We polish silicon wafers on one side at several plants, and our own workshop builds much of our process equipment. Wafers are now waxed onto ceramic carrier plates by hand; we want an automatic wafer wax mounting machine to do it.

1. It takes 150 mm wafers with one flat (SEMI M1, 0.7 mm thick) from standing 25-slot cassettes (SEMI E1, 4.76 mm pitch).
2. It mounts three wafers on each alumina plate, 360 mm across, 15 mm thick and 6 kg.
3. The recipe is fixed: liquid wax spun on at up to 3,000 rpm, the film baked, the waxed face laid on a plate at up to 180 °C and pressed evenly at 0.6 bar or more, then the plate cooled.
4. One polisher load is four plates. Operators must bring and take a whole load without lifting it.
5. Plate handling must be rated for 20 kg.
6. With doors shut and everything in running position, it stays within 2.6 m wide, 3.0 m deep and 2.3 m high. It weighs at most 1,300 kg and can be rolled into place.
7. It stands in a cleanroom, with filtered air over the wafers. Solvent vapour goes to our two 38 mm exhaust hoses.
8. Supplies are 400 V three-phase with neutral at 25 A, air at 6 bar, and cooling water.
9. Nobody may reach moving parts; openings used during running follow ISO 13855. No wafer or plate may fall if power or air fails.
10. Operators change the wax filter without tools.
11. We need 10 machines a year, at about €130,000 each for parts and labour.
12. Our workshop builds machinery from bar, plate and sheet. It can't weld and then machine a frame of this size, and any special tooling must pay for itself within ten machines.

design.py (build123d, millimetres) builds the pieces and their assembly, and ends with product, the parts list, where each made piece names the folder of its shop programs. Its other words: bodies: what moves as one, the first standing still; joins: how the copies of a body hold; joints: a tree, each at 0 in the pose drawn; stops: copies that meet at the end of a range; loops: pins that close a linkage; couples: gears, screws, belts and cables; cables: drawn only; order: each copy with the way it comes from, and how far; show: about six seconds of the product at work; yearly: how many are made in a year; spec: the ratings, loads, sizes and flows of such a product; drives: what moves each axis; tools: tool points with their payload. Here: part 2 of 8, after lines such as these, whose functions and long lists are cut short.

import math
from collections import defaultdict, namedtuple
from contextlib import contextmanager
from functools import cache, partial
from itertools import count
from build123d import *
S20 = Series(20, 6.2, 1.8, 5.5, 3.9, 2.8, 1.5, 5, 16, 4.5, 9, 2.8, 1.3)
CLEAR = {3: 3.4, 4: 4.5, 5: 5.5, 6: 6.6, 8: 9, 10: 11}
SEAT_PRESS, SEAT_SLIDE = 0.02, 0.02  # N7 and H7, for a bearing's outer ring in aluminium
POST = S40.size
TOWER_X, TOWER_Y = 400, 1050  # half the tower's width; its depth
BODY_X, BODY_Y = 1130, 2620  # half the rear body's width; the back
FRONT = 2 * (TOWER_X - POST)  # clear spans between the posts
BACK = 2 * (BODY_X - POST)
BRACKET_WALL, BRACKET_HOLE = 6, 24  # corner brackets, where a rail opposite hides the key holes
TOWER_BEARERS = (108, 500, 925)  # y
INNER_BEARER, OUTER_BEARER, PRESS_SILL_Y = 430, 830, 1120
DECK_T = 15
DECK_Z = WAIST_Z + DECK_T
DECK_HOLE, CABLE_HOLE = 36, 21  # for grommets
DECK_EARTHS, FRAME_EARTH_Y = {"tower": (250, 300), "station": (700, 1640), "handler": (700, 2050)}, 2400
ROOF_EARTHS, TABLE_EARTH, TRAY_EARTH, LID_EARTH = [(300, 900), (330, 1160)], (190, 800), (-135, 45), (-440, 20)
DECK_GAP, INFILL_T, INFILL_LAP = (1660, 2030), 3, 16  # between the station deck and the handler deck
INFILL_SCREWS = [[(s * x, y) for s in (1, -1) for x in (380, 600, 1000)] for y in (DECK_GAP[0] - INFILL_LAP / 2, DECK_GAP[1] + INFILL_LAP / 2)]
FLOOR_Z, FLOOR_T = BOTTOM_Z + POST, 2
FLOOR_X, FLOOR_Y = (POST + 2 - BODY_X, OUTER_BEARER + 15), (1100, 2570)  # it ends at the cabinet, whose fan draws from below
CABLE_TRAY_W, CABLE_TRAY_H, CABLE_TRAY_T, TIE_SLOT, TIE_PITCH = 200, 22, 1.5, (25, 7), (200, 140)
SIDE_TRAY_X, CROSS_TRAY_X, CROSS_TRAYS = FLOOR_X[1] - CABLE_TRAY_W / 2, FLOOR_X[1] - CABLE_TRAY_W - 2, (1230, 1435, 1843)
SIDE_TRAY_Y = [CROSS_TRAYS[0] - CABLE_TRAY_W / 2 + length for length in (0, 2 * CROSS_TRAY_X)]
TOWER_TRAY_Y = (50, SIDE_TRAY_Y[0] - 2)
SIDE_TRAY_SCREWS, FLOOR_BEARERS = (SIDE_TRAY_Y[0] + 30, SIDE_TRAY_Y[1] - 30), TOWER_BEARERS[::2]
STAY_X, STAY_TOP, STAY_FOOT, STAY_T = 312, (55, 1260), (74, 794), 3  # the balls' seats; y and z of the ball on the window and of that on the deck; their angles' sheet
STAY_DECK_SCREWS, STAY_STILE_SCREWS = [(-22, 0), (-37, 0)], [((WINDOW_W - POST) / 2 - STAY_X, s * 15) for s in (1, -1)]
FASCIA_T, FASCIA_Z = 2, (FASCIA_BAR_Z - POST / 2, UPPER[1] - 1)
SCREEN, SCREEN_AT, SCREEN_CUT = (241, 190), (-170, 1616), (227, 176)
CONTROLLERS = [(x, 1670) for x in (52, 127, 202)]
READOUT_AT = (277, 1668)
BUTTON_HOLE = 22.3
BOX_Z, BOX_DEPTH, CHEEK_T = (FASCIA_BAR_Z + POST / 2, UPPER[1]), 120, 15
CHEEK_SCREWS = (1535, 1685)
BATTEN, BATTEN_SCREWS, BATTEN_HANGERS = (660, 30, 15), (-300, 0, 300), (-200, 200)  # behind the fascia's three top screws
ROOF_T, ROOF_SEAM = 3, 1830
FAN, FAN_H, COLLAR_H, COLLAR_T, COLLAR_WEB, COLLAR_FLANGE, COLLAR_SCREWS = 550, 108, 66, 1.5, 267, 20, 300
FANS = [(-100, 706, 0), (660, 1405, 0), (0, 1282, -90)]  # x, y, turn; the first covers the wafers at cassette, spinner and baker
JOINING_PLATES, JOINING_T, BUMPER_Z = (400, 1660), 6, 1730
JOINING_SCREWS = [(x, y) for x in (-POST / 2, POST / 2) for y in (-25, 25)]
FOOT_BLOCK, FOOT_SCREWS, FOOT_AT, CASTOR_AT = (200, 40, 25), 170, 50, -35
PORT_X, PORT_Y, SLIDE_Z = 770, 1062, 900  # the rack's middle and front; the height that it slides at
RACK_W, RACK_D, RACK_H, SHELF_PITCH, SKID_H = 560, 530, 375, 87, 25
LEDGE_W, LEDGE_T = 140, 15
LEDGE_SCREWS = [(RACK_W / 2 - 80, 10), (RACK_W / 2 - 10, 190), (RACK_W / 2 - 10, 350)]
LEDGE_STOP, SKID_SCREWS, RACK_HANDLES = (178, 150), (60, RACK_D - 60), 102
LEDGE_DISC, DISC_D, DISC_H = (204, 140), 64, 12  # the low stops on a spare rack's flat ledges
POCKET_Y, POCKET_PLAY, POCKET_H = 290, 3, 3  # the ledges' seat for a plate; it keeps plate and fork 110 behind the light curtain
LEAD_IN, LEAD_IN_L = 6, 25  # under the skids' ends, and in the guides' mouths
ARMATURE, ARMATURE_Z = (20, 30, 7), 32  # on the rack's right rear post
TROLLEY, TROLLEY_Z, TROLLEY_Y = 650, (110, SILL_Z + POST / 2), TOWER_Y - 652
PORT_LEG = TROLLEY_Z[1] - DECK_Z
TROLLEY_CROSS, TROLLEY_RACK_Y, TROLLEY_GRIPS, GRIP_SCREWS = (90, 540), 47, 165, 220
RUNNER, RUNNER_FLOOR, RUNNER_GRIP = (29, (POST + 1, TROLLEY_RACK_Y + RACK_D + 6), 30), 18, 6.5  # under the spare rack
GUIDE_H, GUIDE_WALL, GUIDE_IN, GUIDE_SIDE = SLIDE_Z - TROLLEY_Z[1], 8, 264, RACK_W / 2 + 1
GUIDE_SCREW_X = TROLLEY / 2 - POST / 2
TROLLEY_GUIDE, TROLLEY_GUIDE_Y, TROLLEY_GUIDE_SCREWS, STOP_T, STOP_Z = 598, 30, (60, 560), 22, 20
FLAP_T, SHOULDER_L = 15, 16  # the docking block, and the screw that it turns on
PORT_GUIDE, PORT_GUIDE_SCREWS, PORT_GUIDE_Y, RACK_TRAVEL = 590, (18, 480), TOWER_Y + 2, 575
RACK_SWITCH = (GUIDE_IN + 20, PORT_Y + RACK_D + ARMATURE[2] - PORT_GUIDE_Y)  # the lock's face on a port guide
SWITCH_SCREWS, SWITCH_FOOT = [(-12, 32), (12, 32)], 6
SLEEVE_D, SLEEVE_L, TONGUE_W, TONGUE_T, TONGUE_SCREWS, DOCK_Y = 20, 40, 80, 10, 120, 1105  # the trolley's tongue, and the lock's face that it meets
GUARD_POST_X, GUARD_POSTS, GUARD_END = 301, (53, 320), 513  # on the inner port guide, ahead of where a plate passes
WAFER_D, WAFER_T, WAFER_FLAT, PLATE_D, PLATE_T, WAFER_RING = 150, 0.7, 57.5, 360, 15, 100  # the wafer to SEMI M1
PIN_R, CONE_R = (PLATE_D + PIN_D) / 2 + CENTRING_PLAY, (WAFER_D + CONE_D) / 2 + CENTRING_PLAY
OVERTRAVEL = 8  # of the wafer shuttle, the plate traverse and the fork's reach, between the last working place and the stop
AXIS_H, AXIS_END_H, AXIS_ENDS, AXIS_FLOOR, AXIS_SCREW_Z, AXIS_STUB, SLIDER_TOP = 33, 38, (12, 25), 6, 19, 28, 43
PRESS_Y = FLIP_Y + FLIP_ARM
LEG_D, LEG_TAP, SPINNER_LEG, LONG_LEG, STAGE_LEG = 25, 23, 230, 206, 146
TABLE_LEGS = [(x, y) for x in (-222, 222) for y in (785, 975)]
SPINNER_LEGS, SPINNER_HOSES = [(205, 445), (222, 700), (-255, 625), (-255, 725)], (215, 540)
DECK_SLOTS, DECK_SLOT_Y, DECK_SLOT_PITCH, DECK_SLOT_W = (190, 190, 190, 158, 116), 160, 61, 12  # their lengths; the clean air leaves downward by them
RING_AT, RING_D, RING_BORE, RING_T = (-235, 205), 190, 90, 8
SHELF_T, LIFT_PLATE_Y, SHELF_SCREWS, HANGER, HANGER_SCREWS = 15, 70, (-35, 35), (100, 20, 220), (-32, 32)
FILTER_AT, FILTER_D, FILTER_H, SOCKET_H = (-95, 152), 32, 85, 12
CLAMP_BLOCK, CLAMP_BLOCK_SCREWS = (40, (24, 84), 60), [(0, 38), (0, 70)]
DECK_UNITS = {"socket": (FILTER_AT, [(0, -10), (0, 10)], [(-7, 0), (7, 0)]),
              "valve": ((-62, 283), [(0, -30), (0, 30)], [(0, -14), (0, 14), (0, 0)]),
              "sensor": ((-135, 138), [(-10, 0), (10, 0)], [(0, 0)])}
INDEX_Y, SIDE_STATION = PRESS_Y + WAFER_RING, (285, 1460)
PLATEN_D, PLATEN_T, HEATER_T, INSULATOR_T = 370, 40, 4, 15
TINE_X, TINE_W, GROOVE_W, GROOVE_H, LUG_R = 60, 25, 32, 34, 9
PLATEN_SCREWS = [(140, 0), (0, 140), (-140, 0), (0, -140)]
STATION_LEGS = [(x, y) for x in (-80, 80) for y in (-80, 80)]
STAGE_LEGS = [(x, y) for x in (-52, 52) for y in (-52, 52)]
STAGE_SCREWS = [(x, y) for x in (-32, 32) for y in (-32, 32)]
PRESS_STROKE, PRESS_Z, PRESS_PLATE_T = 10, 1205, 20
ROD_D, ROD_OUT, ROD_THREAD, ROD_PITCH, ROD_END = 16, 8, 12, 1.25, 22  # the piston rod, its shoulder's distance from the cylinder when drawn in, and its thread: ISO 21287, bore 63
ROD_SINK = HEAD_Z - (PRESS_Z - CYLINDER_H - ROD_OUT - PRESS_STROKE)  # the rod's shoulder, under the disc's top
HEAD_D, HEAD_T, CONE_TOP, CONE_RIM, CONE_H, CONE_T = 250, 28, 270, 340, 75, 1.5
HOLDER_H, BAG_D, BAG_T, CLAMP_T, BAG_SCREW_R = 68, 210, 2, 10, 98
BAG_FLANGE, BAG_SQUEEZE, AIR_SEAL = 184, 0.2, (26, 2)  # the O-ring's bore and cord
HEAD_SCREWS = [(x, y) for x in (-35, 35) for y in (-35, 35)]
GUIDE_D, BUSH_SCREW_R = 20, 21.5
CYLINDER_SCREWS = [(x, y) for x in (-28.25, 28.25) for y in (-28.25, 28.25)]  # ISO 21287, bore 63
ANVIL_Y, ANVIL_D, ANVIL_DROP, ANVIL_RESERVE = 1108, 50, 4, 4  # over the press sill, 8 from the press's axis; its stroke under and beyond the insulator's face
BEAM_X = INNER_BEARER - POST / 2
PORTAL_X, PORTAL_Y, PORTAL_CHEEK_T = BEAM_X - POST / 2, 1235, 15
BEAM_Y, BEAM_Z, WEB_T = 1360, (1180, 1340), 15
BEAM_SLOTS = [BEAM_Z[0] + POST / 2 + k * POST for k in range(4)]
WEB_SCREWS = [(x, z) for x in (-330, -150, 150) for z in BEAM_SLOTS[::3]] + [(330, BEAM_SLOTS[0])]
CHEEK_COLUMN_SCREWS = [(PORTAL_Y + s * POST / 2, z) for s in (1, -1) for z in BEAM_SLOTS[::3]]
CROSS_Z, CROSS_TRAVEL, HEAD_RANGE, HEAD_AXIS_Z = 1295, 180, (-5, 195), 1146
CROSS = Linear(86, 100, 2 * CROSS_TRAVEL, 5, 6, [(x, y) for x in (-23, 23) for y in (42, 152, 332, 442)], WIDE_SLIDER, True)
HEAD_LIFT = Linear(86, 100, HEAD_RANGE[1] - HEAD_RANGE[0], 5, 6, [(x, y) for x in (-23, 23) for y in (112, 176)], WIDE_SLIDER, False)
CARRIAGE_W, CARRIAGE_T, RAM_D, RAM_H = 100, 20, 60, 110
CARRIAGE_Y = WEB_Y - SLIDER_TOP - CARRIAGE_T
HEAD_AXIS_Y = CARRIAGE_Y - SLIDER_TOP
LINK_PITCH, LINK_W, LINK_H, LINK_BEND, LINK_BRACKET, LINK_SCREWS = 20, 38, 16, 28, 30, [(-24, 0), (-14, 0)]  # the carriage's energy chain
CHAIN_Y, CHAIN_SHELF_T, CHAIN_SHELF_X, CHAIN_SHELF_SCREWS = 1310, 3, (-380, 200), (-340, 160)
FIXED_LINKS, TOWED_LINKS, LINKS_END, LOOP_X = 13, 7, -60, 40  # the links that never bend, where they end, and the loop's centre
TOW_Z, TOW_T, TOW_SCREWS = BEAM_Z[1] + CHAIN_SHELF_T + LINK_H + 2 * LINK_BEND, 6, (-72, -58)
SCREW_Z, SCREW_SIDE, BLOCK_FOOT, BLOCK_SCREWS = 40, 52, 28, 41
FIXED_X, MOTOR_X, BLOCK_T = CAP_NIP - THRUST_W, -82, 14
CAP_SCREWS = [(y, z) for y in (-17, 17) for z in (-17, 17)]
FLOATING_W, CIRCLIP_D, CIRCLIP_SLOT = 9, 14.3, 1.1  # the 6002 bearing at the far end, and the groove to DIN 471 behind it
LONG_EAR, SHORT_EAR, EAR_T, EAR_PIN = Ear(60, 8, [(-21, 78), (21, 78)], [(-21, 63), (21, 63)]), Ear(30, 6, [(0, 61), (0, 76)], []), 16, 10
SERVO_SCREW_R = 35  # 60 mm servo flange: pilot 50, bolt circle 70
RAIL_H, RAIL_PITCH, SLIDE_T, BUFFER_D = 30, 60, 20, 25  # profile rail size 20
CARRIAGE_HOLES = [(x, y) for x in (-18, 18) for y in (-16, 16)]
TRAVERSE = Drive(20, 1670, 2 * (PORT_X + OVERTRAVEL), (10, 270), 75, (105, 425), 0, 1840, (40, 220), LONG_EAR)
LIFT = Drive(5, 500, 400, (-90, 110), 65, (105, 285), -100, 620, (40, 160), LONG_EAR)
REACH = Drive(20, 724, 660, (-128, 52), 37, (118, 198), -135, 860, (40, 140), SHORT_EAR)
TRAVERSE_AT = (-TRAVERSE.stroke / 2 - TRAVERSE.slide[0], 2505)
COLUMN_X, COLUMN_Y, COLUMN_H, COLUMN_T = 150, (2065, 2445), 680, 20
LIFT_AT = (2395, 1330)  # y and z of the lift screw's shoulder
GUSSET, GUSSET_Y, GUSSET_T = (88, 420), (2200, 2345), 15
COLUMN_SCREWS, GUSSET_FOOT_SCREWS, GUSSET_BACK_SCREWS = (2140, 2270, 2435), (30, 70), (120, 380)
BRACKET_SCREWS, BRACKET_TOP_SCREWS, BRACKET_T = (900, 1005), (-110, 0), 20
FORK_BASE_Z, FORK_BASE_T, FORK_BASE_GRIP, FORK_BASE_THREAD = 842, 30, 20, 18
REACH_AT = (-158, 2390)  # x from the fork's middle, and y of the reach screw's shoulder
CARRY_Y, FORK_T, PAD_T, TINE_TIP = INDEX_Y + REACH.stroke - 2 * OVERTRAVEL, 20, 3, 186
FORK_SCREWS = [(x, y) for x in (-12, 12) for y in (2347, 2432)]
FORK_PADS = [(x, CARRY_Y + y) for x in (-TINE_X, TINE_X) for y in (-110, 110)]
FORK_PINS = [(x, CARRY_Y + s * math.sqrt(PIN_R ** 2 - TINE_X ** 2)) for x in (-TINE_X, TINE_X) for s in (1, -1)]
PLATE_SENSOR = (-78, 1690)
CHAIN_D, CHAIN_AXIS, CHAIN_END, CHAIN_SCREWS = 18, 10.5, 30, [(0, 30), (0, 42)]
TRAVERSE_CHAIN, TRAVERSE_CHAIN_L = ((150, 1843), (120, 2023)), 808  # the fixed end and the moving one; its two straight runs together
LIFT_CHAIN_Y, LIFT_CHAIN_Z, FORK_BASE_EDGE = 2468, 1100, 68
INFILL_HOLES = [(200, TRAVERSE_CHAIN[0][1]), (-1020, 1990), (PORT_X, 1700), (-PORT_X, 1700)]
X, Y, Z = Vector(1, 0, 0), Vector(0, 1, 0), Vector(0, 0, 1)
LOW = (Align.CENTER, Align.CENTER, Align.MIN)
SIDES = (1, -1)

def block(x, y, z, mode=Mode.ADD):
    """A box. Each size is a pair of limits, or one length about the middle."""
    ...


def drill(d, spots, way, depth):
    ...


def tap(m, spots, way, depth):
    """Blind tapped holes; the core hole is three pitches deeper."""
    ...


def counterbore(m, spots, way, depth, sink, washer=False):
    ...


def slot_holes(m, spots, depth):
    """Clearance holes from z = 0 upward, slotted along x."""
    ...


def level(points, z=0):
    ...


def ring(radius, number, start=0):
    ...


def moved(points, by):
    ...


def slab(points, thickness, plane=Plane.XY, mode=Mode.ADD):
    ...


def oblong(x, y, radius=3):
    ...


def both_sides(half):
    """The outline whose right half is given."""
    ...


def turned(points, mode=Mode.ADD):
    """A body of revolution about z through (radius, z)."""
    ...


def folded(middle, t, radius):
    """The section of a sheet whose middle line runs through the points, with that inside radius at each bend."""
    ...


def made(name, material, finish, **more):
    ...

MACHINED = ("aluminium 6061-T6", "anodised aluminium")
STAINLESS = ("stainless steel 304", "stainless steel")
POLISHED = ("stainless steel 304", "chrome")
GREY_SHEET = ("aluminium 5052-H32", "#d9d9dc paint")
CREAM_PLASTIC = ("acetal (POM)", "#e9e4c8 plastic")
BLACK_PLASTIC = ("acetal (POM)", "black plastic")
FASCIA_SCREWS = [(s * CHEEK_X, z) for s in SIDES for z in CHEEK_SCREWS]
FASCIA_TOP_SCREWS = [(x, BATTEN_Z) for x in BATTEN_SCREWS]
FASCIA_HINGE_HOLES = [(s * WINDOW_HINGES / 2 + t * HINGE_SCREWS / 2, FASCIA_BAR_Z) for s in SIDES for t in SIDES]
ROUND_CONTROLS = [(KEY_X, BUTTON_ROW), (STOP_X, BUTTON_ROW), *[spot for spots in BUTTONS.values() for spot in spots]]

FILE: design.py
@made("Fascia", *GREY_SHEET)
def make_fascia():
    """Drawn with y as the height above the floor. Cut-outs to IEC 61554 and IEC 60947-5-1."""
    with BuildPart() as part:
        slab(oblong(FRONT - 1, FASCIA_Z, 1), FASCIA_T)
        with BuildSketch():
            with Locations(SCREEN_AT):
                Rectangle(*SCREEN_CUT)
            with Locations(*CONTROLLERS):
                Rectangle(45, 45)
            with Locations(READOUT_AT):
                Rectangle(27, 27)
        extrude(amount=FASCIA_T, mode=Mode.SUBTRACT)
        drill(BUTTON_HOLE, level(ROUND_CONTROLS), Z, FASCIA_T)
        drill(CLEAR[4], level(FASCIA_SCREWS + FASCIA_TOP_SCREWS), Z, FASCIA_T)
        drill(CLEAR[5], level(FASCIA_HINGE_HOLES), Z, FASCIA_T)
    return part.part


@made("Fascia batten", *MACHINED)
def make_fascia_batten():
    """Hangs under the top rail; its front edge is y = 0."""
    length, depth, high = BATTEN
    with BuildPart() as part:
        slab(oblong(length, (0, depth)), high)
        drill(CLEAR[6], [(x, POST / 2, 0) for x in BATTEN_HANGERS], Z, high)
        tap(4, [(x, 0, high / 2) for x in BATTEN_SCREWS], Y, 10)
    return part.part


CHEEK_POST_SCREWS = (1570, 1720)


@made("Box cheek", *MACHINED)
def make_box_cheek():
    """Side of the control box: x to the rear, y the height above the floor."""
    with BuildPart() as part:
        block((0, BOX_DEPTH), (BOX_Z[0], BOX_Z[1] - 1), CHEEK_T)
        drill(CLEAR[6], level([(POST / 2, z) for z in CHEEK_POST_SCREWS], -CHEEK_T / 2), Z, CHEEK_T)
        tap(4, level([(0, z) for z in CHEEK_SCREWS]), X, 10)
        tap(4, level([(BOX_DEPTH, z) for z in CHEEK_SCREWS]), -X, 10)
    return part.part


BOX_BACK_T = 1.5
BOX_BACK_SECTION = [(BOX_Z[1] - 2, BOX_BACK_T / 2), (BOX_Z[0] - 38, BOX_BACK_T / 2), (BOX_Z[0] - 38, POST + 2 - BOX_DEPTH)]
BOX_CABLE_HOLES = [(s * 345, -58) for s in SIDES]


@made("Box back", *GREY_SHEET)
def make_box_back():
    """Back and floor of the control box; the cables come up through the floor from the ducts."""
    with BuildPart() as part:
        slab(folded(BOX_BACK_SECTION, BOX_BACK_T, 2), FRONT - 2, Plane.YZ.offset(1 - FRONT / 2))
        drill(CLEAR[4], level(FASCIA_SCREWS), Z, BOX_BACK_T)
        drill(CABLE_HOLE, [(x, BOX_Z[0] - 40, z) for x, z in BOX_CABLE_HOLES], Y, 4)
    return part.part


COLLAR_SECTION = [(COLLAR_WEB - COLLAR_FLANGE - 4, COLLAR_T / 2), (COLLAR_WEB, COLLAR_T / 2), (COLLAR_WEB, COLLAR_H - COLLAR_T / 2), (COLLAR_WEB + COLLAR_FLANGE, COLLAR_H - COLLAR_T / 2)]
COLLAR_HOLES = [(s * COLLAR_SCREWS / 2, COLLAR_WEB - 15) for s in SIDES]
COLLAR_L, COLLAR_FOOT = 2 * COLLAR_WEB - 4, 2 * (COLLAR_WEB - COLLAR_FLANGE - 6)


@made("Collar strip", *GREY_SHEET)
def make_collar_strip():
    """One of the four sides of a fan unit's collar, about the unit's middle."""
    with BuildPart() as part:
        slab(folded(COLLAR_SECTION, COLLAR_T, 2), COLLAR_L, Plane.YZ.offset(-COLLAR_L / 2))
        for s in SIDES:  # the foot is cut back to pass its neighbours'
            block((s * COLLAR_FOOT / 2, s * COLLAR_L), (0, COLLAR_WEB + 2), (0, 5), Mode.SUBTRACT)
        drill(CLEAR[3], level(COLLAR_HOLES), Z, COLLAR_T)
    return part.part


ROOFS = {  # limits in x and y, and the screws into the top rails
    "tower": (2 * TOWER_X - 20, (10, TOWER_Y), [(s * (TOWER_X - POST / 2), y) for s in SIDES for y in (120, 520, 940)]),
    "middle": (2 * BODY_X - 20, (TOWER_Y + 1, ROOF_SEAM), [(s * x, y) for s in SIDES for x in (INNER_BEARER, BODY_X - POST / 2) for y in (1110, 1780)]),
    "rear": (2 * BODY_X - 20, (ROOF_SEAM + 1, BODY_Y - 10), [(s * x, y) for s in SIDES for x in (INNER_BEARER, BODY_X - POST / 2) for y in (1880, 2540)]),
}
ROOF_CORD_HOLE, ROOF_LIGHT_HOLE, ROOF_HOLES = (330, 990), (-320, 80), (DECK_HOLE, 11)


def roof(kind):
    """A roof sheet in the machine's x and y, open under the fan units."""
    width, (y0, y1), screws = ROOFS[kind]
    collar = [((Location(fan[:2], turn) * Location(hole)).position) for fan in FANS for turn in range(0, 360, 90) for hole in COLLAR_HOLES]
    with BuildPart() as part:
        slab(oblong(width, (y0, y1)), ROOF_T)
        for x, y, _ in FANS:
            if y0 < y < y1:
                slab(oblong((INNER_BEARER + 30 if x > 0 else x - 225, x + 225), (max(y - 225, y0 + 45), y + 225), 10), ROOF_T, mode=Mode.SUBTRACT)
        drill(CLEAR[6], level(screws), Z, ROOF_T)
        if tapped := [p for p in collar if y0 < p.Y < y1]:
            drill(3, tapped, Z, ROOF_T)
        if studs := [spot for spot in ROOF_EARTHS if y0 < spot[1] < y1]:
            drill(CLEAR[5], level(studs), Z, ROOF_T)
        if y0 < ROOF_CORD_HOLE[1] < y1:
            drill(ROOF_HOLES[0], level([ROOF_CORD_HOLE]), Z, ROOF_T)
            drill(ROOF_HOLES[1], level([ROOF_LIGHT_HOLE]), Z, ROOF_T)
    return part.part


@made("Tower roof", *GREY_SHEET)
def make_tower_roof():
    return roof("tower")


@made("Middle roof", *GREY_SHEET)
def make_middle_roof():
    return roof("middle")


@made("Rear roof", *GREY_SHEET)
def make_rear_roof():
    return roof("rear")


@made("Joining plate", *MACHINED)
def make_joining_plate():
    """Ties a tower post to the rear frame"""
    with BuildPart() as part:
        slab(oblong(2 * POST - 4, 80), JOINING_T)
        drill(CLEAR[8], level(JOINING_SCREWS), Z, JOINING_T)
    return part.part


def stay_section(toe, stud):
    return [(toe, STAY_T / 2), (-STAY_T / 2, STAY_T / 2), (-STAY_T / 2, stud + 11)]


WINDOW_STUD, DECK_STUD = STAY_TOP[0] + FASCIA_T - POST, STAY_FOOT[1] - DECK_Z  # above the faces that the angles lie on
WINDOW_ANGLE, DECK_ANGLE = stay_section(36, WINDOW_STUD), stay_section(-46, DECK_STUD)


def stay_angle(section, width, stud, holes):
    """Its foot lies on z = 0, and the gas spring's ball stud seats on x = 0"""
    with BuildPart() as part:
        slab(folded(section, STAY_T, STAY_T), width, Plane.XZ.offset(-width / 2))
        drill(CLEAR[5], level(holes), Z, STAY_T)
        drill(6.5, [(0, 0, stud)], -X, STAY_T)
    return part.part


@made("Window angle", "mild steel S235", "zinc steel")
def make_window_angle():
    return stay_angle(WINDOW_ANGLE, 46, WINDOW_STUD, STAY_STILE_SCREWS)


@made("Deck angle", "mild steel S235", "zinc steel")
def make_deck_angle():
    return stay_angle(DECK_ANGLE, 28, DECK_STUD, STAY_DECK_SCREWS)


@made("Foot block", "mild steel S235", "zinc steel")
def make_foot_block():
    """Thick enough to level the foot by 4 either way on a full diameter of thread."""
    with BuildPart() as part:
        block(*FOOT_BLOCK[:2], (0, FOOT_BLOCK[2]))
        drill(CLEAR[8], level([(s * FOOT_SCREWS / 2, 0) for s in SIDES]), Z, FOOT_BLOCK[2])
        drill(16, level([(FOOT_AT, 0)]), Z, FOOT_BLOCK[2])
        drill(12, level([(CASTOR_AT, 0)]), Z, FOOT_BLOCK[2])
    return part.part


FLOOR_PLATE = (100, 75, 6)


@made("Floor plate", "mild steel S235", "#b0a56a paint")
def make_floor_plate():
    with BuildPart() as part:
        slab(oblong(*FLOOR_PLATE[:2]), FLOOR_PLATE[2])
    return part.part


# ---------------------------------------------------------------- racks and trolleys


def ledge(side):
    """About the rack's middle and front face; notched for the posts. Turned over, flat face up, it serves on the other side of a spare rack."""
    out, inner, post = RACK_W / 2, RACK_W / 2 - LEDGE_W, S20.size + 2
    shape = [(inner, 0), (out - post, 0), (out - post, post, 4), (out, post), (out, RACK_D - post), (out - post, RACK_D - post, 4), (out - post, RACK_D), (inner, RACK_D, 20)]
    with BuildPart() as part:
        slab(shape, LEDGE_T)
        drill(PLATE_D + 2 * POCKET_PLAY, [(0, POCKET_Y, LEDGE_T)], -Z, POCKET_H)
        counterbore(4, level(LEDGE_SCREWS, LEDGE_T), -Z, LEDGE_T, 4.5)
        counterbore(4, level(LEDGE_SCREWS), Z, LEDGE_T, 4.5)
        drill(CLEAR[6], level([LEDGE_DISC, LEDGE_STOP]), Z, LEDGE_T)
        if side < 0:
            mirror(about=Plane.YZ, mode=Mode.REPLACE)
    return part.part


@made("Right ledge", *CREAM_PLASTIC)
def make_right_ledge():
    return ledge(1)


@made("Left ledge", *CREAM_PLASTIC)
def make_left_ledge():
    return ledge(-1)


@made("Stop disc", "acetal (POM)", "white plastic")
def make_stop_disc():
    """A plate is laid into the spare rack by hand, and pushed against two of these."""
    r = DISC_D / 2
    with BuildPart() as part:
        turned([(0, 0), (r - 0.5, 0), (r, 0.5), (r, DISC_H - 1), (r - 1, DISC_H), (0, DISC_H)])
        drill(6, [(0, 0, 0)], Z, DISC_H)
    return part.part


@made("Plate stop", "acetal (POM)", "white plastic")
def make_plate_stop():
    """Screwed on from under the ledge."""
    with BuildPart() as part:
        turned([(0, 0), (17.5, 0), (18, 0.5), (18, 28), (15, 32), (0, 32)])
        tap(6, [(0, 0, 0)], Z, 18)
    return part.part


@made("Rack skid", "PA6", "black plastic")
def make_rack_skid():
    """Its ramps ride over a step between trolley and port."""
    with BuildPart() as part:
        slab([(0, SKID_H), (0, LEAD_IN), (LEAD_IN_L, 0), (RACK_D - LEAD_IN_L, 0), (RACK_D, LEAD_IN), (RACK_D, SKID_H)], S20.size, Plane.YZ.offset(-S20.size / 2))
        counterbore(4, level([(0, y) for y in SKID_SCREWS]), Z, SKID_H, 14.5)
    return part.part


RUNNER_SCREWS = [(0, y) for y in TROLLEY_CROSS]


@made("Trolley runner", *BLACK_PLASTIC)
def make_trolley_runner():
    """Bears the whole length of the spare rack's skid"""
    with BuildPart() as part:
        block(RUNNER[0], RUNNER[1], (0, RUNNER[2]))
        slab(oblong(S20.size + 2, (TROLLEY_RACK_Y - 2, TROLLEY_RACK_Y + RACK_D + 2), 4), RUNNER[2], Plane.XY.offset(RUNNER_FLOOR), Mode.SUBTRACT)
        counterbore(5, level(RUNNER_SCREWS, RUNNER[2]), -Z, RUNNER[2], RUNNER[2] - RUNNER_GRIP)
    return part.part


def guide(length, width, screws, side, end_stop=0):
    """A rack slides on its step, and the wall flares where the rack comes in; x is measured from the rack's middle."""
    top, flare = GUIDE_H + GUIDE_WALL, GUIDE_SIDE + LEAD_IN
    with BuildPart() as part:
        block((GUIDE_IN, GUIDE_IN + width), (0, length), (0, top))
        if end_stop:
            slab([(GUIDE_IN, 0), (flare, 0), (GUIDE_SIDE, LEAD_IN_L), (GUIDE_SIDE, length - end_stop), (GUIDE_IN, length - end_stop)], GUIDE_WALL, Plane.XY.offset(GUIDE_H), Mode.SUBTRACT)
            drill(9, level([(GUIDE_SIDE - 1, length - end_stop - 1)], GUIDE_H), Z, GUIDE_WALL)  # corner relief
            drill(CLEAR[5], [(GUARD_POST_X, y, 0) for y in GUARD_POSTS], Z, top)
            if side > 0:
                tap(4, level(moved(SWITCH_SCREWS, RACK_SWITCH), top), -Z, 16)
        else:
            slab([(GUIDE_IN, 0), (GUIDE_SIDE, 0), (GUIDE_SIDE, length - LEAD_IN_L), (flare, length), (GUIDE_IN, length)], GUIDE_WALL, Plane.XY.offset(GUIDE_H), Mode.SUBTRACT)
            tap(6, [(GUIDE_SCREW_X, 0, STOP_Z)], Y, 16)
            tap(6, [(GUIDE_SCREW_X, length, STOP_Z)], -Y, 14)
        counterbore(8, level([(GUIDE_SCREW_X, y) for y in screws], top), -Z, top, 13.5, washer=True)
        if side < 0:
            mirror(about=Plane.YZ, mode=Mode.REPLACE)
    return part.part


@made("Right trolley guide", *BLACK_PLASTIC)
def make_right_trolley_guide():
    return guide(TROLLEY_GUIDE, TROLLEY / 2 - GUIDE_IN, TROLLEY_GUIDE_SCREWS, 1)


@made("Left trolley guide", *BLACK_PLASTIC)
def make_left_trolley_guide():
    return guide(TROLLEY_GUIDE, TROLLEY / 2 - GUIDE_IN, TROLLEY_GUIDE_SCREWS, -1)


PORT_GUIDE_END = PORT_GUIDE_Y + PORT_GUIDE - PORT_Y - RACK_D


@made("Right port guide", *BLACK_PLASTIC)
def make_right_port_guide():
    return guide(PORT_GUIDE, 54, PORT_GUIDE_SCREWS, 1, PORT_GUIDE_END)


@made("Left port guide", *BLACK_PLASTIC)
def make_left_port_guide():
    return guide(PORT_GUIDE, 54, PORT_GUIDE_SCREWS, -1, PORT_GUIDE_END)


@made("Guide stop", *BLACK_PLASTIC)
def make_guide_stop():
    """Closes the front of a trolley's guide; about its screw, and the same on both faces."""
    with BuildPart() as part:
        slab([(-20, -20), (55, -20), (55, 36, 6), (18, 36, 6), (18, 18, 4), (-20, 18, 12)], STOP_T, Plane.XY.offset(-STOP_T / 2))
        drill(CLEAR[6], [(0, 0, -STOP_T / 2)], Z, STOP_T)
    return part.part


@made("Docking block", *BLACK_PLASTIC)
def make_docking_block():
    """Shuts the rear of a trolley's guide, and is flipped outward to let the rack across; it lies on the post either way. About its screw, x toward the rack."""
    r = STOP_Z
    with BuildPart() as part:
        slab([(-r, -r, r), (18, -r), (18, 18, 4), (36, 18), (36, 55, 6), (-r, 55)], FLAP_T, Plane.XY.offset(-FLAP_T / 2))
        drill(8.2, [(0, 0, -FLAP_T / 2)], Z, FLAP_T)
    return part.part


TONGUE_TIP = DOCK_Y - TROLLEY_Y - TROLLEY + POST / 2


@made("Dock tongue", "mild steel S235", "zinc steel")
def make_dock_tongue():
    """Finds the gate from 12 aside, lines the guides up to 0.3, and carries the armature for the dock's lock; about its screws"""
    half = TONGUE_W / 2
    with BuildPart() as part:
        slab(both_sides([(TONGUE_SCREWS / 2 + 18, -18, 5), (TONGUE_SCREWS / 2 + 18, 18, 5), (half, 18, 6), (half, TONGUE_TIP - 27, 20), (half - 12, TONGUE_TIP - ARMATURE[2], 4)]), TONGUE_T)
        tap(5, [(0, TONGUE_TIP - ARMATURE[2], TONGUE_T / 2)], -Y, 12)
        drill(CLEAR[8], [(s * TONGUE_SCREWS / 2, 0, 0) for s in SIDES], Z, TONGUE_T)
    return part.part


# ---------------------------------------------------------------- decks and legs

TOWER_DECK_SCREWS = [(s * 300, y) for s in SIDES for y in TOWER_BEARERS]
DECK_RING_SCREWS = ring(RING_D / 2 - 15, 3)
PICKER_Y = LIFT_PLATE_Y + SHELF_T + SLIDER_TOP
HANGER_HOLES = moved([(x, PICKER_Y + HANGER[1] / 2) for x in HANGER_SCREWS], RING_AT)
STATION_DECK_SCREWS = [(s * x, y) for s in SIDES for x in (INNER_BEARER, OUTER_BEARER) for y in (1170, 1630)]
HANDLER_DECK_SCREWS = [(s * x, y) for s in SIDES for x in (INNER_BEARER, OUTER_BEARER) for y in (2140, 2340)]
SIDE_STATIONS = [(s * SIDE_STATION[0], SIDE_STATION[1]) for s in SIDES]
LONG_LEG_SPOTS = [spot for station in SIDE_STATIONS for spot in moved(STATION_LEGS, station)]
STAGE_LEG_SPOTS = moved(STAGE_LEGS, (0, INDEX_Y))
PORT_LEG_SPOTS = [(s * PORT_X + t * GUIDE_SCREW_X, PORT_GUIDE_Y + PORT_GUIDE_SCREWS[1]) for s in SIDES for t in SIDES]
PORTAL_SCREWS = [(s * PORTAL_X, PORTAL_Y + t * POST / 2) for s in SIDES for t in SIDES]

STATION_CABLE_HOLES = [*SIDE_STATIONS, (0, INDEX_Y), (0, INDEX_Y + 150), (-345, 1215), (345, 1215)]


def rail_holes(length):
    number = int((length - 14) // RAIL_PITCH) + 1
    return [length / 2 + (k - (number - 1) / 2) * RAIL_PITCH for k in range(number)]


def block_places(drive):
    """The middles of motor bracket, fixed block and floating block along the screw."""
    return MOTOR_X + BLOCK_T / 2, FIXED_X + 12, drive.thread + FLOATING_W / 2


def buffer_places(drive, side):
    middle = side * sum(drive.rails) / 2
    return [(drive.slide[0] - BUFFER_D / 2, middle), (drive.slide[1] + drive.stroke + BUFFER_D / 2, middle)]


def sensor_place(drive, side):
    """The home switch looks up at the slide, between the rails."""
    return drive.slide[0] + 22, side * sum(drive.rails) / 2


def tap_base(drive, side, at, depth, hole=drill):
    """The holes that an axis needs in the plate under it, through or blind; at is the axis's place on that plate."""
    def spots(points):
        return [(at * Location(p)).position for p in points]
    down = -Plane(at).z_dir
    hole(5, spots([(drive.rail_start + x, side * y) for y in drive.rails for x in rail_holes(drive.rail_length)]), down, depth)
    hole(6, spots([(x, s * BLOCK_SCREWS) for x in block_places(drive) for s in SIDES]), down, depth)
    hole(10, spots(buffer_places(drive, side)), down, depth)
    hole(4, spots([sensor_place(drive, side)]), down, depth)


def carriage_places(drive, side):
    return [(drive.slide[0] + x, side * y) for y in drive.rails for x in drive.carriages]


def slide(drive, side, beyond):
    """The plate on an axis's four carriages, in the axis's frame with the nut nearest the motor."""
    slab(oblong(drive.slide, (side * SCREW_SIDE, side * (drive.rails[1] + beyond))), SLIDE_T, Plane.XY.offset(RAIL_H))
    counterbore(5, level([hole for spot in carriage_places(drive, side) for hole in moved(CARRIAGE_HOLES, spot)], RAIL_H + SLIDE_T), -Z, SLIDE_T, 9)
    for d, spots in ((drive.ear.m, drive.ear.screws), (EAR_PIN, drive.ear.pins)):
        if spots:
            drill(d, [(drive.nut + x, side * y, RAIL_H) for x, y in spots], Z, SLIDE_T)


def axis_length(axis):
    return sum(AXIS_ENDS) + axis.slider + axis.stroke


def slider_at(axis, travel):
    """The middle of a bought axis's slider, that far from its first stop."""
    return AXIS_ENDS[0] + axis.slider / 2 + travel


@made("Tower deck", *MACHINED)
def make_tower_deck():
    """In the machine's x and y; the spinner's motor dips into its opening."""
    with BuildPart() as part:
        slab(oblong(660, (60, TOWER_Y - POST - 5)), DECK_T)
        slab(oblong(410, (575, 860), 10), DECK_T, mode=Mode.SUBTRACT)
        for k, length in enumerate(DECK_SLOTS):
            slab(oblong((0, length), DECK_SLOT_W, 5), DECK_T, Plane((0, DECK_SLOT_Y + k * DECK_SLOT_PITCH, 0)), Mode.SUBTRACT)
        drill(CLEAR[8], level(TOWER_DECK_SCREWS + TABLE_LEGS + SPINNER_LEGS + HANGER_HOLES), Z, DECK_T)
        drill(CLEAR[6], level(moved(CLAMP_BLOCK_SCREWS, FILTER_AT)), Z, DECK_T)
        for spot, holes, leads in DECK_UNITS.values():
            drill(CLEAR[4], level(moved(holes, spot)), Z, DECK_T)
            drill(CLEAR[6], level(moved(leads, spot)), Z, DECK_T)
        drill(RING_BORE, level([RING_AT]), Z, DECK_T)
        drill(DECK_HOLE, level([SPINNER_HOSES]), Z, DECK_T)
        drill(5, level([DECK_EARTHS["tower"], *moved(STAY_DECK_SCREWS, (STAY_X, STAY_FOOT[0]))]), Z, DECK_T)
        drill(4, level(moved(DECK_RING_SCREWS, RING_AT)), Z, DECK_T)
    return part.part


@made("Deck ring", "acetal (POM)", "white plastic")
def make_deck_ring():
    with BuildPart() as part:
        Cylinder(RING_D / 2, RING_T, align=LOW)
        drill(RING_BORE - 4, [(0, 0, 0)], Z, RING_T)
        drill(CLEAR[4], level(DECK_RING_SCREWS), Z, RING_T)
    return part.part


@made("Station deck", *MACHINED)
def make_station_deck():
    with BuildPart() as part:
        slab(oblong(BACK - 4, (TOWER_Y + POST + 5, DECK_GAP[0])), DECK_T)
        drill(CLEAR[8], level(STATION_DECK_SCREWS + LONG_LEG_SPOTS + STAGE_LEG_SPOTS + PORT_LEG_SPOTS + PORTAL_SCREWS), Z, DECK_T)
        drill(DECK_HOLE, level(STATION_CABLE_HOLES), Z, DECK_T)
        drill(8, [(0, ANVIL_Y, 0)], Z, DECK_T)
        drill(4, level(INFILL_SCREWS[0] + [hole for s in SIDES for hole in moved(SWITCH_SCREWS, (s * PORT_X, DOCK_Y))]), Z, DECK_T)
        drill(5, level([DECK_EARTHS["station"]]), Z, DECK_T)
    return part.part


@made("Handler deck", *MACHINED)
def make_handler_deck():
    with BuildPart() as part:
        slab(oblong(BACK - 4, (DECK_GAP[1], 2570)), DECK_T)
        drill(4, level(INFILL_SCREWS[1]), Z, DECK_T)
        drill(CLEAR[8], level(HANDLER_DECK_SCREWS), Z, DECK_T)
        drill(5, level([DECK_EARTHS["handler"]]), Z, DECK_T)
        tap_base(TRAVERSE, -1, Location((*TRAVERSE_AT, DECK_T)), DECK_T)
    return part.part


def chain_holes(place):
    return [(place * Location(hole)).position for hole in CHAIN_SCREWS]


# The chains' end brackets: on the infill, under the saddle, behind the column, on the fork base's edge
CHAIN_ENDS = [Location(Plane((*TRAVERSE_CHAIN[0], DECK_Z + INFILL_T), -X, Z)), Location(Plane((*TRAVERSE_CHAIN[1], DECK_Z + RAIL_H), -X, -Z)),
              Location(Plane((COLUMN_X + COLUMN_T, LIFT_CHAIN_Y, LIFT_CHAIN_Z), Z, X)), Location(Plane((FORK_BASE_EDGE, LIFT_CHAIN_Y, FORK_BASE_Z + FORK_BASE_T - 10), -Z, X))]


@made("Deck infill", "aluminium 5052-H32", "anodised aluminium")
def make_deck_infill():
    """Shuts the base off from the chamber, and carries the traverse's energy chain"""
    with BuildPart() as part:
        slab(oblong(BACK - 8, (DECK_GAP[0] - INFILL_LAP, DECK_GAP[1] + INFILL_LAP)), INFILL_T)
        slot_holes(4, sum(INFILL_SCREWS, []), INFILL_T)
        drill(DECK_HOLE, level(INFILL_HOLES), Z, INFILL_T)
        drill(4, [(p.X, p.Y, 0) for p in chain_holes(CHAIN_ENDS[0])], Z, INFILL_T)
    return part.part


BASE_TRAY_SCREWS = [(s * x, y) for s in SIDES for x, places in ((OUTER_BEARER, SIDE_TRAY_SCREWS), (INNER_BEARER, CROSS_TRAYS)) for y in places]
BASE_FLOOR_SCREWS = [(s * INNER_BEARER, FLOOR_Y[1] - 60) for s in SIDES]
TOWER_TRAY_SCREWS, TOWER_FLOOR_SCREWS = ([(x, y) for x in places for y in FLOOR_BEARERS] for places in ((0,), (-300, 300)))
CABLE_TRAY_SECTION = both_sides([((CABLE_TRAY_T - CABLE_TRAY_W) / 2, CABLE_TRAY_H), ((CABLE_TRAY_T - CABLE_TRAY_W) / 2, CABLE_TRAY_T / 2)])


@made("Base floor", "aluminium 5052-H32", "aluminium")
def make_base_floor():
    """The trays' screws hold it on its four bearers"""
    with BuildPart() as part:
        slab(oblong(FLOOR_X, FLOOR_Y), FLOOR_T)
        drill(CLEAR[6], level(BASE_FLOOR_SCREWS), Z, FLOOR_T)
        drill(CLEAR[8], level(BASE_TRAY_SCREWS), Z, FLOOR_T)
    return part.part


@made("Tower floor", "aluminium 5052-H32", "aluminium")
def make_tower_floor():
    """Its slots let out the air that comes down through the deck"""
    with BuildPart() as part:
        slab(oblong(FRONT - 4, (POST + 2, TOWER_Y - POST - 2)), FLOOR_T)
        drill(CLEAR[6], level(TOWER_FLOOR_SCREWS), Z, FLOOR_T)
        drill(CLEAR[8], level(TOWER_TRAY_SCREWS), Z, FLOOR_T)
        with BuildSketch():
            with Locations((0, TOWER_Y / 2)), GridLocations(460, DECK_SLOT_PITCH, 2, 10):
                Rectangle(DECK_SLOTS[0], 8)
        extrude(amount=FLOOR_T, mode=Mode.SUBTRACT)
    return part.part


def cable_tray(ends, holes):
    """A channel along x, with slots for the cable ties"""
    length = ends[1] - ends[0]
    with BuildPart() as part:
        slab(folded(CABLE_TRAY_SECTION, CABLE_TRAY_T, CABLE_TRAY_T), length, Plane.YZ.offset(ends[0]))
        with BuildSketch():
            with Locations((sum(ends) / 2, 0)), GridLocations(*TIE_PITCH, int(length // TIE_PITCH[0]), 2):
                Rectangle(*TIE_SLOT)
        extrude(amount=CABLE_TRAY_T, mode=Mode.SUBTRACT)
        drill(CLEAR[6], level(holes), Z, CABLE_TRAY_T)
    return part.part


@made("Base tray", "galvanised steel DX51D", "zinc steel")
def make_base_tray():
    """With holes to lie across the base, and to lie along its sides."""
    along = [(y - sum(SIDE_TRAY_Y) / 2, SIDE_TRAY_X - OUTER_BEARER) for y in SIDE_TRAY_SCREWS]
    return cable_tray((-CROSS_TRAY_X, CROSS_TRAY_X), [(s * INNER_BEARER, 0) for s in SIDES] + along)


@made("Tower tray", "galvanised steel DX51D", "zinc steel")
def make_tower_tray():
    return cable_tray(TOWER_TRAY_Y, [(y, 0) for y in FLOOR_BEARERS])


def leg(length):
    r = LEG_D / 2
    with BuildPart() as part:
        turned([(0, 0), (r - 0.5, 0), (r, 0.5), (r, length - 0.5), (r - 0.5, length), (0, length)])
        tap(8, [(0, 0, 0)], Z, LEG_TAP)
        tap(8, [(0, 0, length)], -Z, LEG_TAP)
    return part.part


@made("Spinner leg", *MACHINED)
def make_spinner_leg():
    return leg(SPINNER_LEG)


@made("Long leg", *MACHINED)
def make_long_leg():
    return leg(LONG_LEG)


@made("Stage leg", *MACHINED)
def make_stage_leg():
    return leg(STAGE_LEG)


@made("Port leg", *MACHINED)
def make_port_leg():
    return leg(PORT_LEG)


# ---------------------------------------------------------------- plate handler

SERVO_HOLES = ring(SERVO_SCREW_R, 4, 45)


def pedestal(x, thickness, half, top):
    """A block across the screw, with a foot for two screws."""
    foot = BLOCK_SCREWS + 8
    slab(both_sides([(foot, 0), (foot, BLOCK_FOOT), (half, BLOCK_FOOT, 3.5), (half, top, 4)]), thickness, Plane.YZ.offset(x))
    drill(CLEAR[6], [(x + thickness / 2, s * BLOCK_SCREWS, 0) for s in SIDES], Z, BLOCK_FOOT)


@made("Motor bracket", *MACHINED)
def make_motor_bracket():
    """Takes a 60 mm servo flange: pilot 50, bolt circle 70."""
    with BuildPart() as part:
        pedestal(MOTOR_X, BLOCK_T, 32, SCREW_Z + 32)
        drill(50, [(MOTOR_X, 0, SCREW_Z)], X, BLOCK_T)
        drill(5, [(MOTOR_X, y, SCREW_Z + z) for y, z in SERVO_HOLES], X, BLOCK_T)
    return part.part


@made("Fixed block", *MACHINED)
def make_fixed_block():
    """Seat for a 3202 bearing."""
    with BuildPart() as part:
        pedestal(FIXED_X, 24, 25, SCREW_Z + 25)
        drill(29, [(FIXED_X, 0, SCREW_Z)], X, 24)
        drill(35, [(FIXED_X, 0, SCREW_Z)], X, -FIXED_X)
        tap(4, [(FIXED_X, y, SCREW_Z + z) for y, z in CAP_SCREWS], X, 10)
    return part.part


@made("Bearing cap", "mild steel S235", "zinc steel")
def make_bearing_cap():
    with BuildPart() as part:
        slab(oblong(48, 48, 5), 3)
        drill(29, [(0, 0, 0)], Z, 3)
        drill(CLEAR[4], level(CAP_SCREWS), Z, 3)
    return part.part


@made("Floating block", *MACHINED)
def make_floating_block():
    """The 6002 bearing's outer ring slides in its plain bore, 2.5 either way; the longest screw grows 0.2 in 10 K."""
    with BuildPart() as part:
        pedestal(-BLOCK_T / 2, BLOCK_T, 25, SCREW_Z + 25)
        drill(32 + SEAT_SLIDE, [(-BLOCK_T / 2, 0, SCREW_Z)], X, BLOCK_T)
    return part.part


NUT_HOLES = [spot for k, spot in enumerate(ring(25, 6, 30)) if k % 3 != 1]
EAR_Z = RAIL_H + SLIDE_T


def nut_block(ear):
    """Holds the ball nut, from either end; its ear lies on the slide."""
    half, tip, root = ear.length / 2, max(y for _, y in ear.screws) + ear.m + 2, 8.5 if ear.pins else 4
    with BuildPart() as part:
        slab([(-32, 14, 4), (32, 14, 4), (32, EAR_Z, root), (tip, EAR_Z), (tip, EAR_Z + EAR_T, 2), (-32, EAR_Z + EAR_T, 4)], ear.length, Plane.YZ.offset(-half))
        drill(39.1, [(-half, 0, SCREW_Z)], X, ear.length)
        drill(CLEAR[ear.m], level(ear.screws, EAR_Z), Z, EAR_T)
        if ear.pins:
            drill(EAR_PIN, level(ear.pins, EAR_Z), Z, EAR_T)
            for s in SIDES:
                tap(5, [(s * half, y, SCREW_Z + z) for y, z in NUT_HOLES], -X * s, 18)
        else:
            drill(5, [(-half, y, SCREW_Z + z) for y, z in NUT_HOLES], X, ear.length)
    return part.part


@made("Nut block", *MACHINED)
def make_nut_block():
    """For lift and traverse: its two spring pins take the thrust and its moment in shear."""
    return nut_block(LONG_EAR)


@made("Reach nut block", *MACHINED)
def make_reach_nut_block():
    return nut_block(SHORT_EAR)


SADDLE_Z = DECK_Z + RAIL_H + SLIDE_T
SADDLE_SCREWS = [(COLUMN_X + COLUMN_T / 2, y) for y in COLUMN_SCREWS] + [(COLUMN_X + COLUMN_T + x, y) for x in GUSSET_FOOT_SCREWS for y in GUSSET_Y]


@made("Saddle", *MACHINED)
def make_saddle():
    with BuildPart() as part:
        slide(TRAVERSE, -1, 40)
        drill(CLEAR[8], level(moved(SADDLE_SCREWS, (TRAVERSE.slide[0], -TRAVERSE_AT[1])), RAIL_H), Z, SLIDE_T)
        drill(4, [p + Vector(TRAVERSE.slide[0], -TRAVERSE_AT[1], -DECK_Z) for p in chain_holes(CHAIN_ENDS[1])], Z, SLIDE_T)
    return part.part


def lift_place(x):
    return Location(Plane((x, *LIFT_AT), -Z, -X))


@made("Column", *MACHINED)
def make_column():
    """In the machine's y and z; the rails lie on the face x = 0."""
    with BuildPart() as part:
        block((0, COLUMN_T), COLUMN_Y, (SADDLE_Z, SADDLE_Z + COLUMN_H))
        tap_base(LIFT, 1, lift_place(0), COLUMN_T)
        drill(CLEAR[8], [(0, y, SADDLE_Z + z) for y in GUSSET_Y for z in GUSSET_BACK_SCREWS], X, COLUMN_T)
        drill(4, [p - X * COLUMN_X for p in chain_holes(CHAIN_ENDS[2])], -X, COLUMN_T)
        tap(8, [(COLUMN_T / 2, y, SADDLE_Z) for y in COLUMN_SCREWS], Z, 18)
    return part.part


@made("Gusset", *MACHINED)
def make_gusset():
    with BuildPart() as part:
        slab([(0, 0), (GUSSET[0], 0), (GUSSET[0], 40, 10), (30, GUSSET[1], 5), (0, GUSSET[1])], GUSSET_T, Plane.XZ.offset(-GUSSET_T / 2))
        tap(8, [(x, 0, 0) for x in GUSSET_FOOT_SCREWS], Z, 18)
        tap(8, [(0, 0, z) for z in GUSSET_BACK_SCREWS], X, 18)
    return part.part


LIFT_FACE = COLUMN_X - RAIL_H - SLIDE_T
BRACKET_Y = [LIFT_AT[0] - y for y in LIFT.rails]


@made("Lift slide", *MACHINED)
def make_lift_slide():
    with BuildPart() as part:
        slide(LIFT, 1, 30)
        drill(8, level([(LIFT_AT[1] - LIFT.stroke - z, y) for z in BRACKET_SCREWS for y in LIFT.rails], RAIL_H), Z, SLIDE_T)
    return part.part


@made("Fork bracket", *MACHINED)
def make_fork_bracket():
    """x from the fork's middle; z with the lift at its lowest."""
    toe, leg_x = BRACKET_TOP_SCREWS[0] - 20, LIFT_FACE - 22
    with BuildPart() as part:
        slab([(toe, FORK_BASE_Z), (toe, FORK_BASE_Z - 26, 4), (0, FORK_BASE_Z - 37), (LIFT_FACE, FORK_BASE_Z - 37), (LIFT_FACE, BRACKET_SCREWS[1] + 15), (leg_x, BRACKET_SCREWS[1] + 15, 4), (leg_x, FORK_BASE_Z, 7)], BRACKET_T, Plane.XZ.offset(-BRACKET_T / 2))
        drill(CLEAR[8], [(leg_x, 0, z) for z in BRACKET_SCREWS], X, 22)
        tap(8, [(x, 0, FORK_BASE_Z) for x in BRACKET_TOP_SCREWS], -Z, 18)
    return part.part


def reach_place(z):
    return Location(Plane((*REACH_AT, z), -Y, Z))


@made("Fork base", *MACHINED)
def make_fork_base():
    with BuildPart() as part:
        slab(oblong((REACH_AT[0] - 50, FORK_BASE_EDGE), (1652, 2550)), FORK_BASE_T)
        tap(4, level([PLATE_SENSOR], FORK_BASE_T), -Z, FORK_BASE_THREAD)
        tap(4, [p - Z * FORK_BASE_Z for p in chain_holes(CHAIN_ENDS[3])], -X, 10)
        tap_base(REACH, 1, reach_place(FORK_BASE_T), FORK_BASE_THREAD, tap)
        counterbore(8, level([(x, y) for x in BRACKET_TOP_SCREWS for y in BRACKET_Y], FORK_BASE_T), -Z, FORK_BASE_T, FORK_BASE_T - FORK_BASE_GRIP)
    return part.part


@made("Fork slide", *MACHINED)
def make_fork_slide():
    with BuildPart() as part:
        slide(REACH, 1, 22)
        drill(8, level([(REACH_AT[1] - OVERTRAVEL - y, x - REACH_AT[0]) for x, y in FORK_SCREWS], RAIL_H), Z, SLIDE_T)
    return part.part


@made("Fork", *STAINLESS)
def make_fork():
    """The tines widen behind the platens' rim; 20 kg at full reach sags them and their base by under 2."""
    inner, outer, tip = TINE_X - TINE_W / 2, TINE_X + TINE_W / 2, CARRY_Y - TINE_TIP
    with BuildPart() as part:
        slab(both_sides([(15, 2300, 10), (inner, CARRY_Y + PLATEN_D / 2 + 25, 50), (inner, tip, 8), (outer, tip, 8), (outer, 2457, 10)]), FORK_T)
        drill(CLEAR[8], level(FORK_SCREWS), Z, FORK_T)
        drill(6, level(FORK_PADS + FORK_PINS), Z, FORK_T)
    return part.part


# ---------------------------------------------------------------- hot, cold and index stations


PLATEN_PINS = [spot for k, spot in enumerate(ring(PIN_R, 6)) if k % 3]


@made("Platen", *MACHINED)
def make_platen():
    """The fork's tines enter the two grooves under the plate; the four lugs carry the centring pins."""
    with BuildPart() as part:
        with BuildSketch() as plan:
            Circle(PLATEN_D / 2)
            with Locations(*PLATEN_PINS):
                Circle(LUG_R)
            fillet([v for v in plan.vertices() if abs(v.Y) > 1 and abs(Vector(v).length - PLATEN_D / 2) < 0.01], LUG_R)
        extrude(amount=PLATEN_T)
        tap(6, level(PLATEN_PINS, PLATEN_T), -Z, 14)
        for s in SIDES:
            block((s * (TINE_X - GROOVE_W / 2), s * (TINE_X + GROOVE_W / 2)), PLATEN_D, (PLATEN_T - GROOVE_H, PLATEN_T), Mode.SUBTRACT)
        tap(6, level(PLATEN_SCREWS), Z, 14)
    return part.part


INSULATOR_SINK = {8: 5, 6: 4}  # for button heads


@made("Insulator", "PPS-GF40", "#6b4a2b plastic")
def make_insulator():
    """Stands on legs, or on the index stage. Its plate bears 240 C for good; the heater's back reaches 200 C, and its fuse opens at 216."""
    with BuildPart() as part:
        Cylinder(PLATEN_D / 2 - 10, INSULATOR_T, align=LOW)
        drill(30, [(0, 0, 0)], Z, INSULATOR_T)
        drill(CLEAR[6], level(PLATEN_SCREWS), Z, INSULATOR_T)
        counterbore(8, level(STATION_LEGS, INSULATOR_T), -Z, INSULATOR_T, INSULATOR_SINK[8], washer=True)
        counterbore(6, level(STAGE_SCREWS, INSULATOR_T), -Z, INSULATOR_T, INSULATOR_SINK[6], washer=True)
    return part.part


# ---------------------------------------------------------------- press

BUSH_HOLES = ring(BUSH_SCREW_R, 4, 45)
RAM_SCREWS = [(s * 30, HEAD_AXIS_Y - PRESS_Y - y) for s in SIDES for y in (14, RAM_D - 12)]
CROSS_X, HEAD_SLIDER_Z = -slider_at(CROSS, CROSS_TRAVEL), HEAD_AXIS_Z + slider_at(HEAD_LIFT, HEAD_RANGE[1])
CROSS_SCREWS, HEAD_SLIDER_SCREWS = [(y, CROSS_Z + x) for x, y in CROSS.holes], moved(HEAD_LIFT.holes, (0, HEAD_SLIDER_Z))
FIXED_END, TOWED_END = ((LINKS_END - links * LINK_PITCH, CHAIN_Y) for links in (FIXED_LINKS, TOWED_LINKS))
TOW_HOLES = [(x, CARRIAGE_Y + CARRIAGE_T / 2) for x in TOW_SCREWS]
BAG_SCREWS = ring(BAG_SCREW_R, 8, 22.5)


def upright(points, y):
    """Points given by x and z, in a plane across the machine."""
    return [(x, y, z) for x, z in points]


@made("Press plate", *MACHINED)
def make_press_plate():
    """Reaches forward from under the ram block; about the cylinder, whose hollow rod passes through it."""
    with BuildPart() as part:
        slab(oblong(HEAD_LIFT.width, (-40, HEAD_AXIS_Y - PRESS_Y - 1), 6), PRESS_PLATE_T)
        drill(26, [(0, 0, 0)], Z, PRESS_PLATE_T)
        drill(CLEAR[8], level(CYLINDER_SCREWS + RAM_SCREWS), Z, PRESS_PLATE_T)
    return part.part


@made("Ram block", *MACHINED)
def make_ram_block():
    """Joins the press plate to the body of the head's lift; y from the cylinder."""
    back, foot = HEAD_AXIS_Y - PRESS_Y, PRESS_Z + PRESS_PLATE_T
    with BuildPart() as part:
        slab([(back, 0), (back, RAM_H), (back - 22, RAM_H), (back - RAM_D, 30), (back - RAM_D, 0)], 80, Plane.YZ.offset(-40))
        tap(8, level(RAM_SCREWS), Z, 18)
        tap(6, upright(moved(HEAD_LIFT.floor, (0, HEAD_AXIS_Z - foot)), back), -Y, 16)
    return part.part


@made("Head carriage", *MACHINED)
def make_head_carriage():
    """Between the two axes' sliders, in the machine's x and z; its shoulder carries the tow arm."""
    half, foot, top, shoulder = CARRIAGE_W / 2, CROSS_Z - 40, HEAD_SLIDER_Z + HEAD_LIFT.slider / 2, TOW_SCREWS[0] - 8
    with BuildPart() as part:
        slab([(half, foot, 3), (half, top, 3), (-half, top, 3), (-half, TOW_Z), (shoulder, TOW_Z), (shoulder, TOW_Z - 24, 3), (-half, TOW_Z - 40, 10), (-half, foot, 3)], -CARRIAGE_T, Plane.XZ)
        counterbore(6, upright(CROSS_SCREWS, 0), Y, CARRIAGE_T, 7)
        drill(CLEAR[6], upright(HEAD_SLIDER_SCREWS, 0), Y, CARRIAGE_T)
        tap(5, [(x, CARRIAGE_T / 2, TOW_Z) for x in TOW_SCREWS], -Z, 12)
    return part.part


@made("Tow arm", *MACHINED)
def make_tow_arm():
    """Draws the energy chain along; in the machine's x and y."""
    root, tip, front, back = TOW_SCREWS[1] + 7, TOWED_END[0] - LINK_BRACKET - 2, CARRIAGE_Y + 2, CARRIAGE_Y + CARRIAGE_T - 2
    with BuildPart() as part:
        slab([(root, front, 2), (root, back, 2), (TOWED_END[0] - 6, back, 6), (TOWED_END[0] - 6, CHAIN_Y + LINK_W / 2, 3), (tip, CHAIN_Y + LINK_W / 2, 3), (tip, front, 6)], TOW_T)
        drill(CLEAR[5], level(TOW_HOLES), Z, TOW_T)
        drill(4, level(moved(LINK_SCREWS, TOWED_END)), Z, TOW_T)
    return part.part


@made("Chain shelf", *MACHINED)
def make_chain_shelf():
    """Lies on the beam, over the cross axis; in the machine's x and y."""
    with BuildPart() as part:
        slab(oblong(CHAIN_SHELF_X, (CHAIN_Y - LINK_W / 2 - 2, BEAM_Y + POST / 2)), CHAIN_SHELF_T)
        drill(CLEAR[6], [(x, BEAM_Y, 0) for x in CHAIN_SHELF_SCREWS], Z, CHAIN_SHELF_T)
        drill(4, level(moved(LINK_SCREWS, FIXED_END)), Z, CHAIN_SHELF_T)
    return part.part


@made("Portal cheek", *MACHINED)
def make_portal_cheek():
    """On a column's outer face, it holds the beam's end; in the machine's y and z"""
    with BuildPart() as part:
        slab(oblong((PORTAL_Y - POST, BEAM_Y + POST / 2), BEAM_Z), PORTAL_CHEEK_T, Plane.YZ.offset(-PORTAL_CHEEK_T / 2))
        drill(CLEAR[8], [(-PORTAL_CHEEK_T / 2, y, z) for y, z in CHEEK_COLUMN_SCREWS + [(BEAM_Y, z) for z in BEAM_SLOTS]], X, PORTAL_CHEEK_T)
    return part.part


@made("Portal web", *MACHINED)
def make_portal_web():
    """Ties the beam's two bars together and is the cross axis's flat bed; in the machine's x and z, notched for the servo."""
    (foot, top), half, end, notch = BEAM_Z, BEAM_X - 2, CROSS_X + axis_length(CROSS) - 2, CROSS_Z - 35
    with BuildPart() as part:
        slab([(half, foot, 3), (half, notch, 3), (end, notch, 3), (end, top, 3), (-half, top, 3), (-half, foot, 3)], -WEB_T, Plane.XZ)
        counterbore(8, upright(WEB_SCREWS, 0), Y, WEB_T, WEB_T - BRACKET_WALL)
        drill(6, [(CROSS_X + y, 0, CROSS_Z + x) for x, y in CROSS.floor], Y, WEB_T)
    return part.part


@made("Head disc", "aluminium 6061-T6", "#85705c paint")
def make_head_disc():
    """Screws onto the piston rod (M12 x 1.25, ISO 21287); its top is z = 0."""
    with BuildPart() as part:
        turned([(0, -HEAD_T), (HEAD_D / 2 - 1, -HEAD_T), (HEAD_D / 2, 1 - HEAD_T), (HEAD_D / 2, -1), (HEAD_D / 2 - 1, 0), (0, 0)])
        drill(ROD_THREAD, [(0, 0, 0)], -Z, HEAD_T)
        drill(ROD_D + 2, [(0, 0, 0)], -Z, ROD_SINK)
        counterbore(8, level(HEAD_SCREWS), -Z, HEAD_T, 9)
    return part.part


CONE_LINE = [(AIR_SEAL[0] / 2 + AIR_SEAL[1], CONE_T / 2), (CONE_TOP / 2, CONE_T / 2), (CONE_RIM / 2, CONE_H)]


@made("Conical head", *POLISHED)
def make_conical_head():
    """The spun skirt round the air bag, drawn mouth up. Its middle hole is the groove that squeezes the O-ring by a quarter."""
    with BuildPart() as part:
        turned(folded(CONE_LINE, CONE_T, 5))
        drill(CLEAR[8], level(HEAD_SCREWS), Z, CONE_T)
    return part.part


@made("Bag holder", *MACHINED)
def make_bag_holder():
    with BuildPart() as part:
        turned([(0, 0), (BAG_D / 2 - 0.5, 0), (BAG_D / 2, 0.5), (BAG_D / 2, 13), (BAG_D / 2 - 1, 14), (68, 14, 3), (68, HOLDER_H - 1), (67, HOLDER_H), (0, HOLDER_H)])
        drill(20, [(0, 0, HOLDER_H)], -Z, 8)
        tap(8, level(HEAD_SCREWS, HOLDER_H), -Z, 24)
        drill(7.5, [(0, 0, 0)], Z, HOLDER_H)
        drill(4, level(BAG_SCREWS), Z, 14)
    return part.part
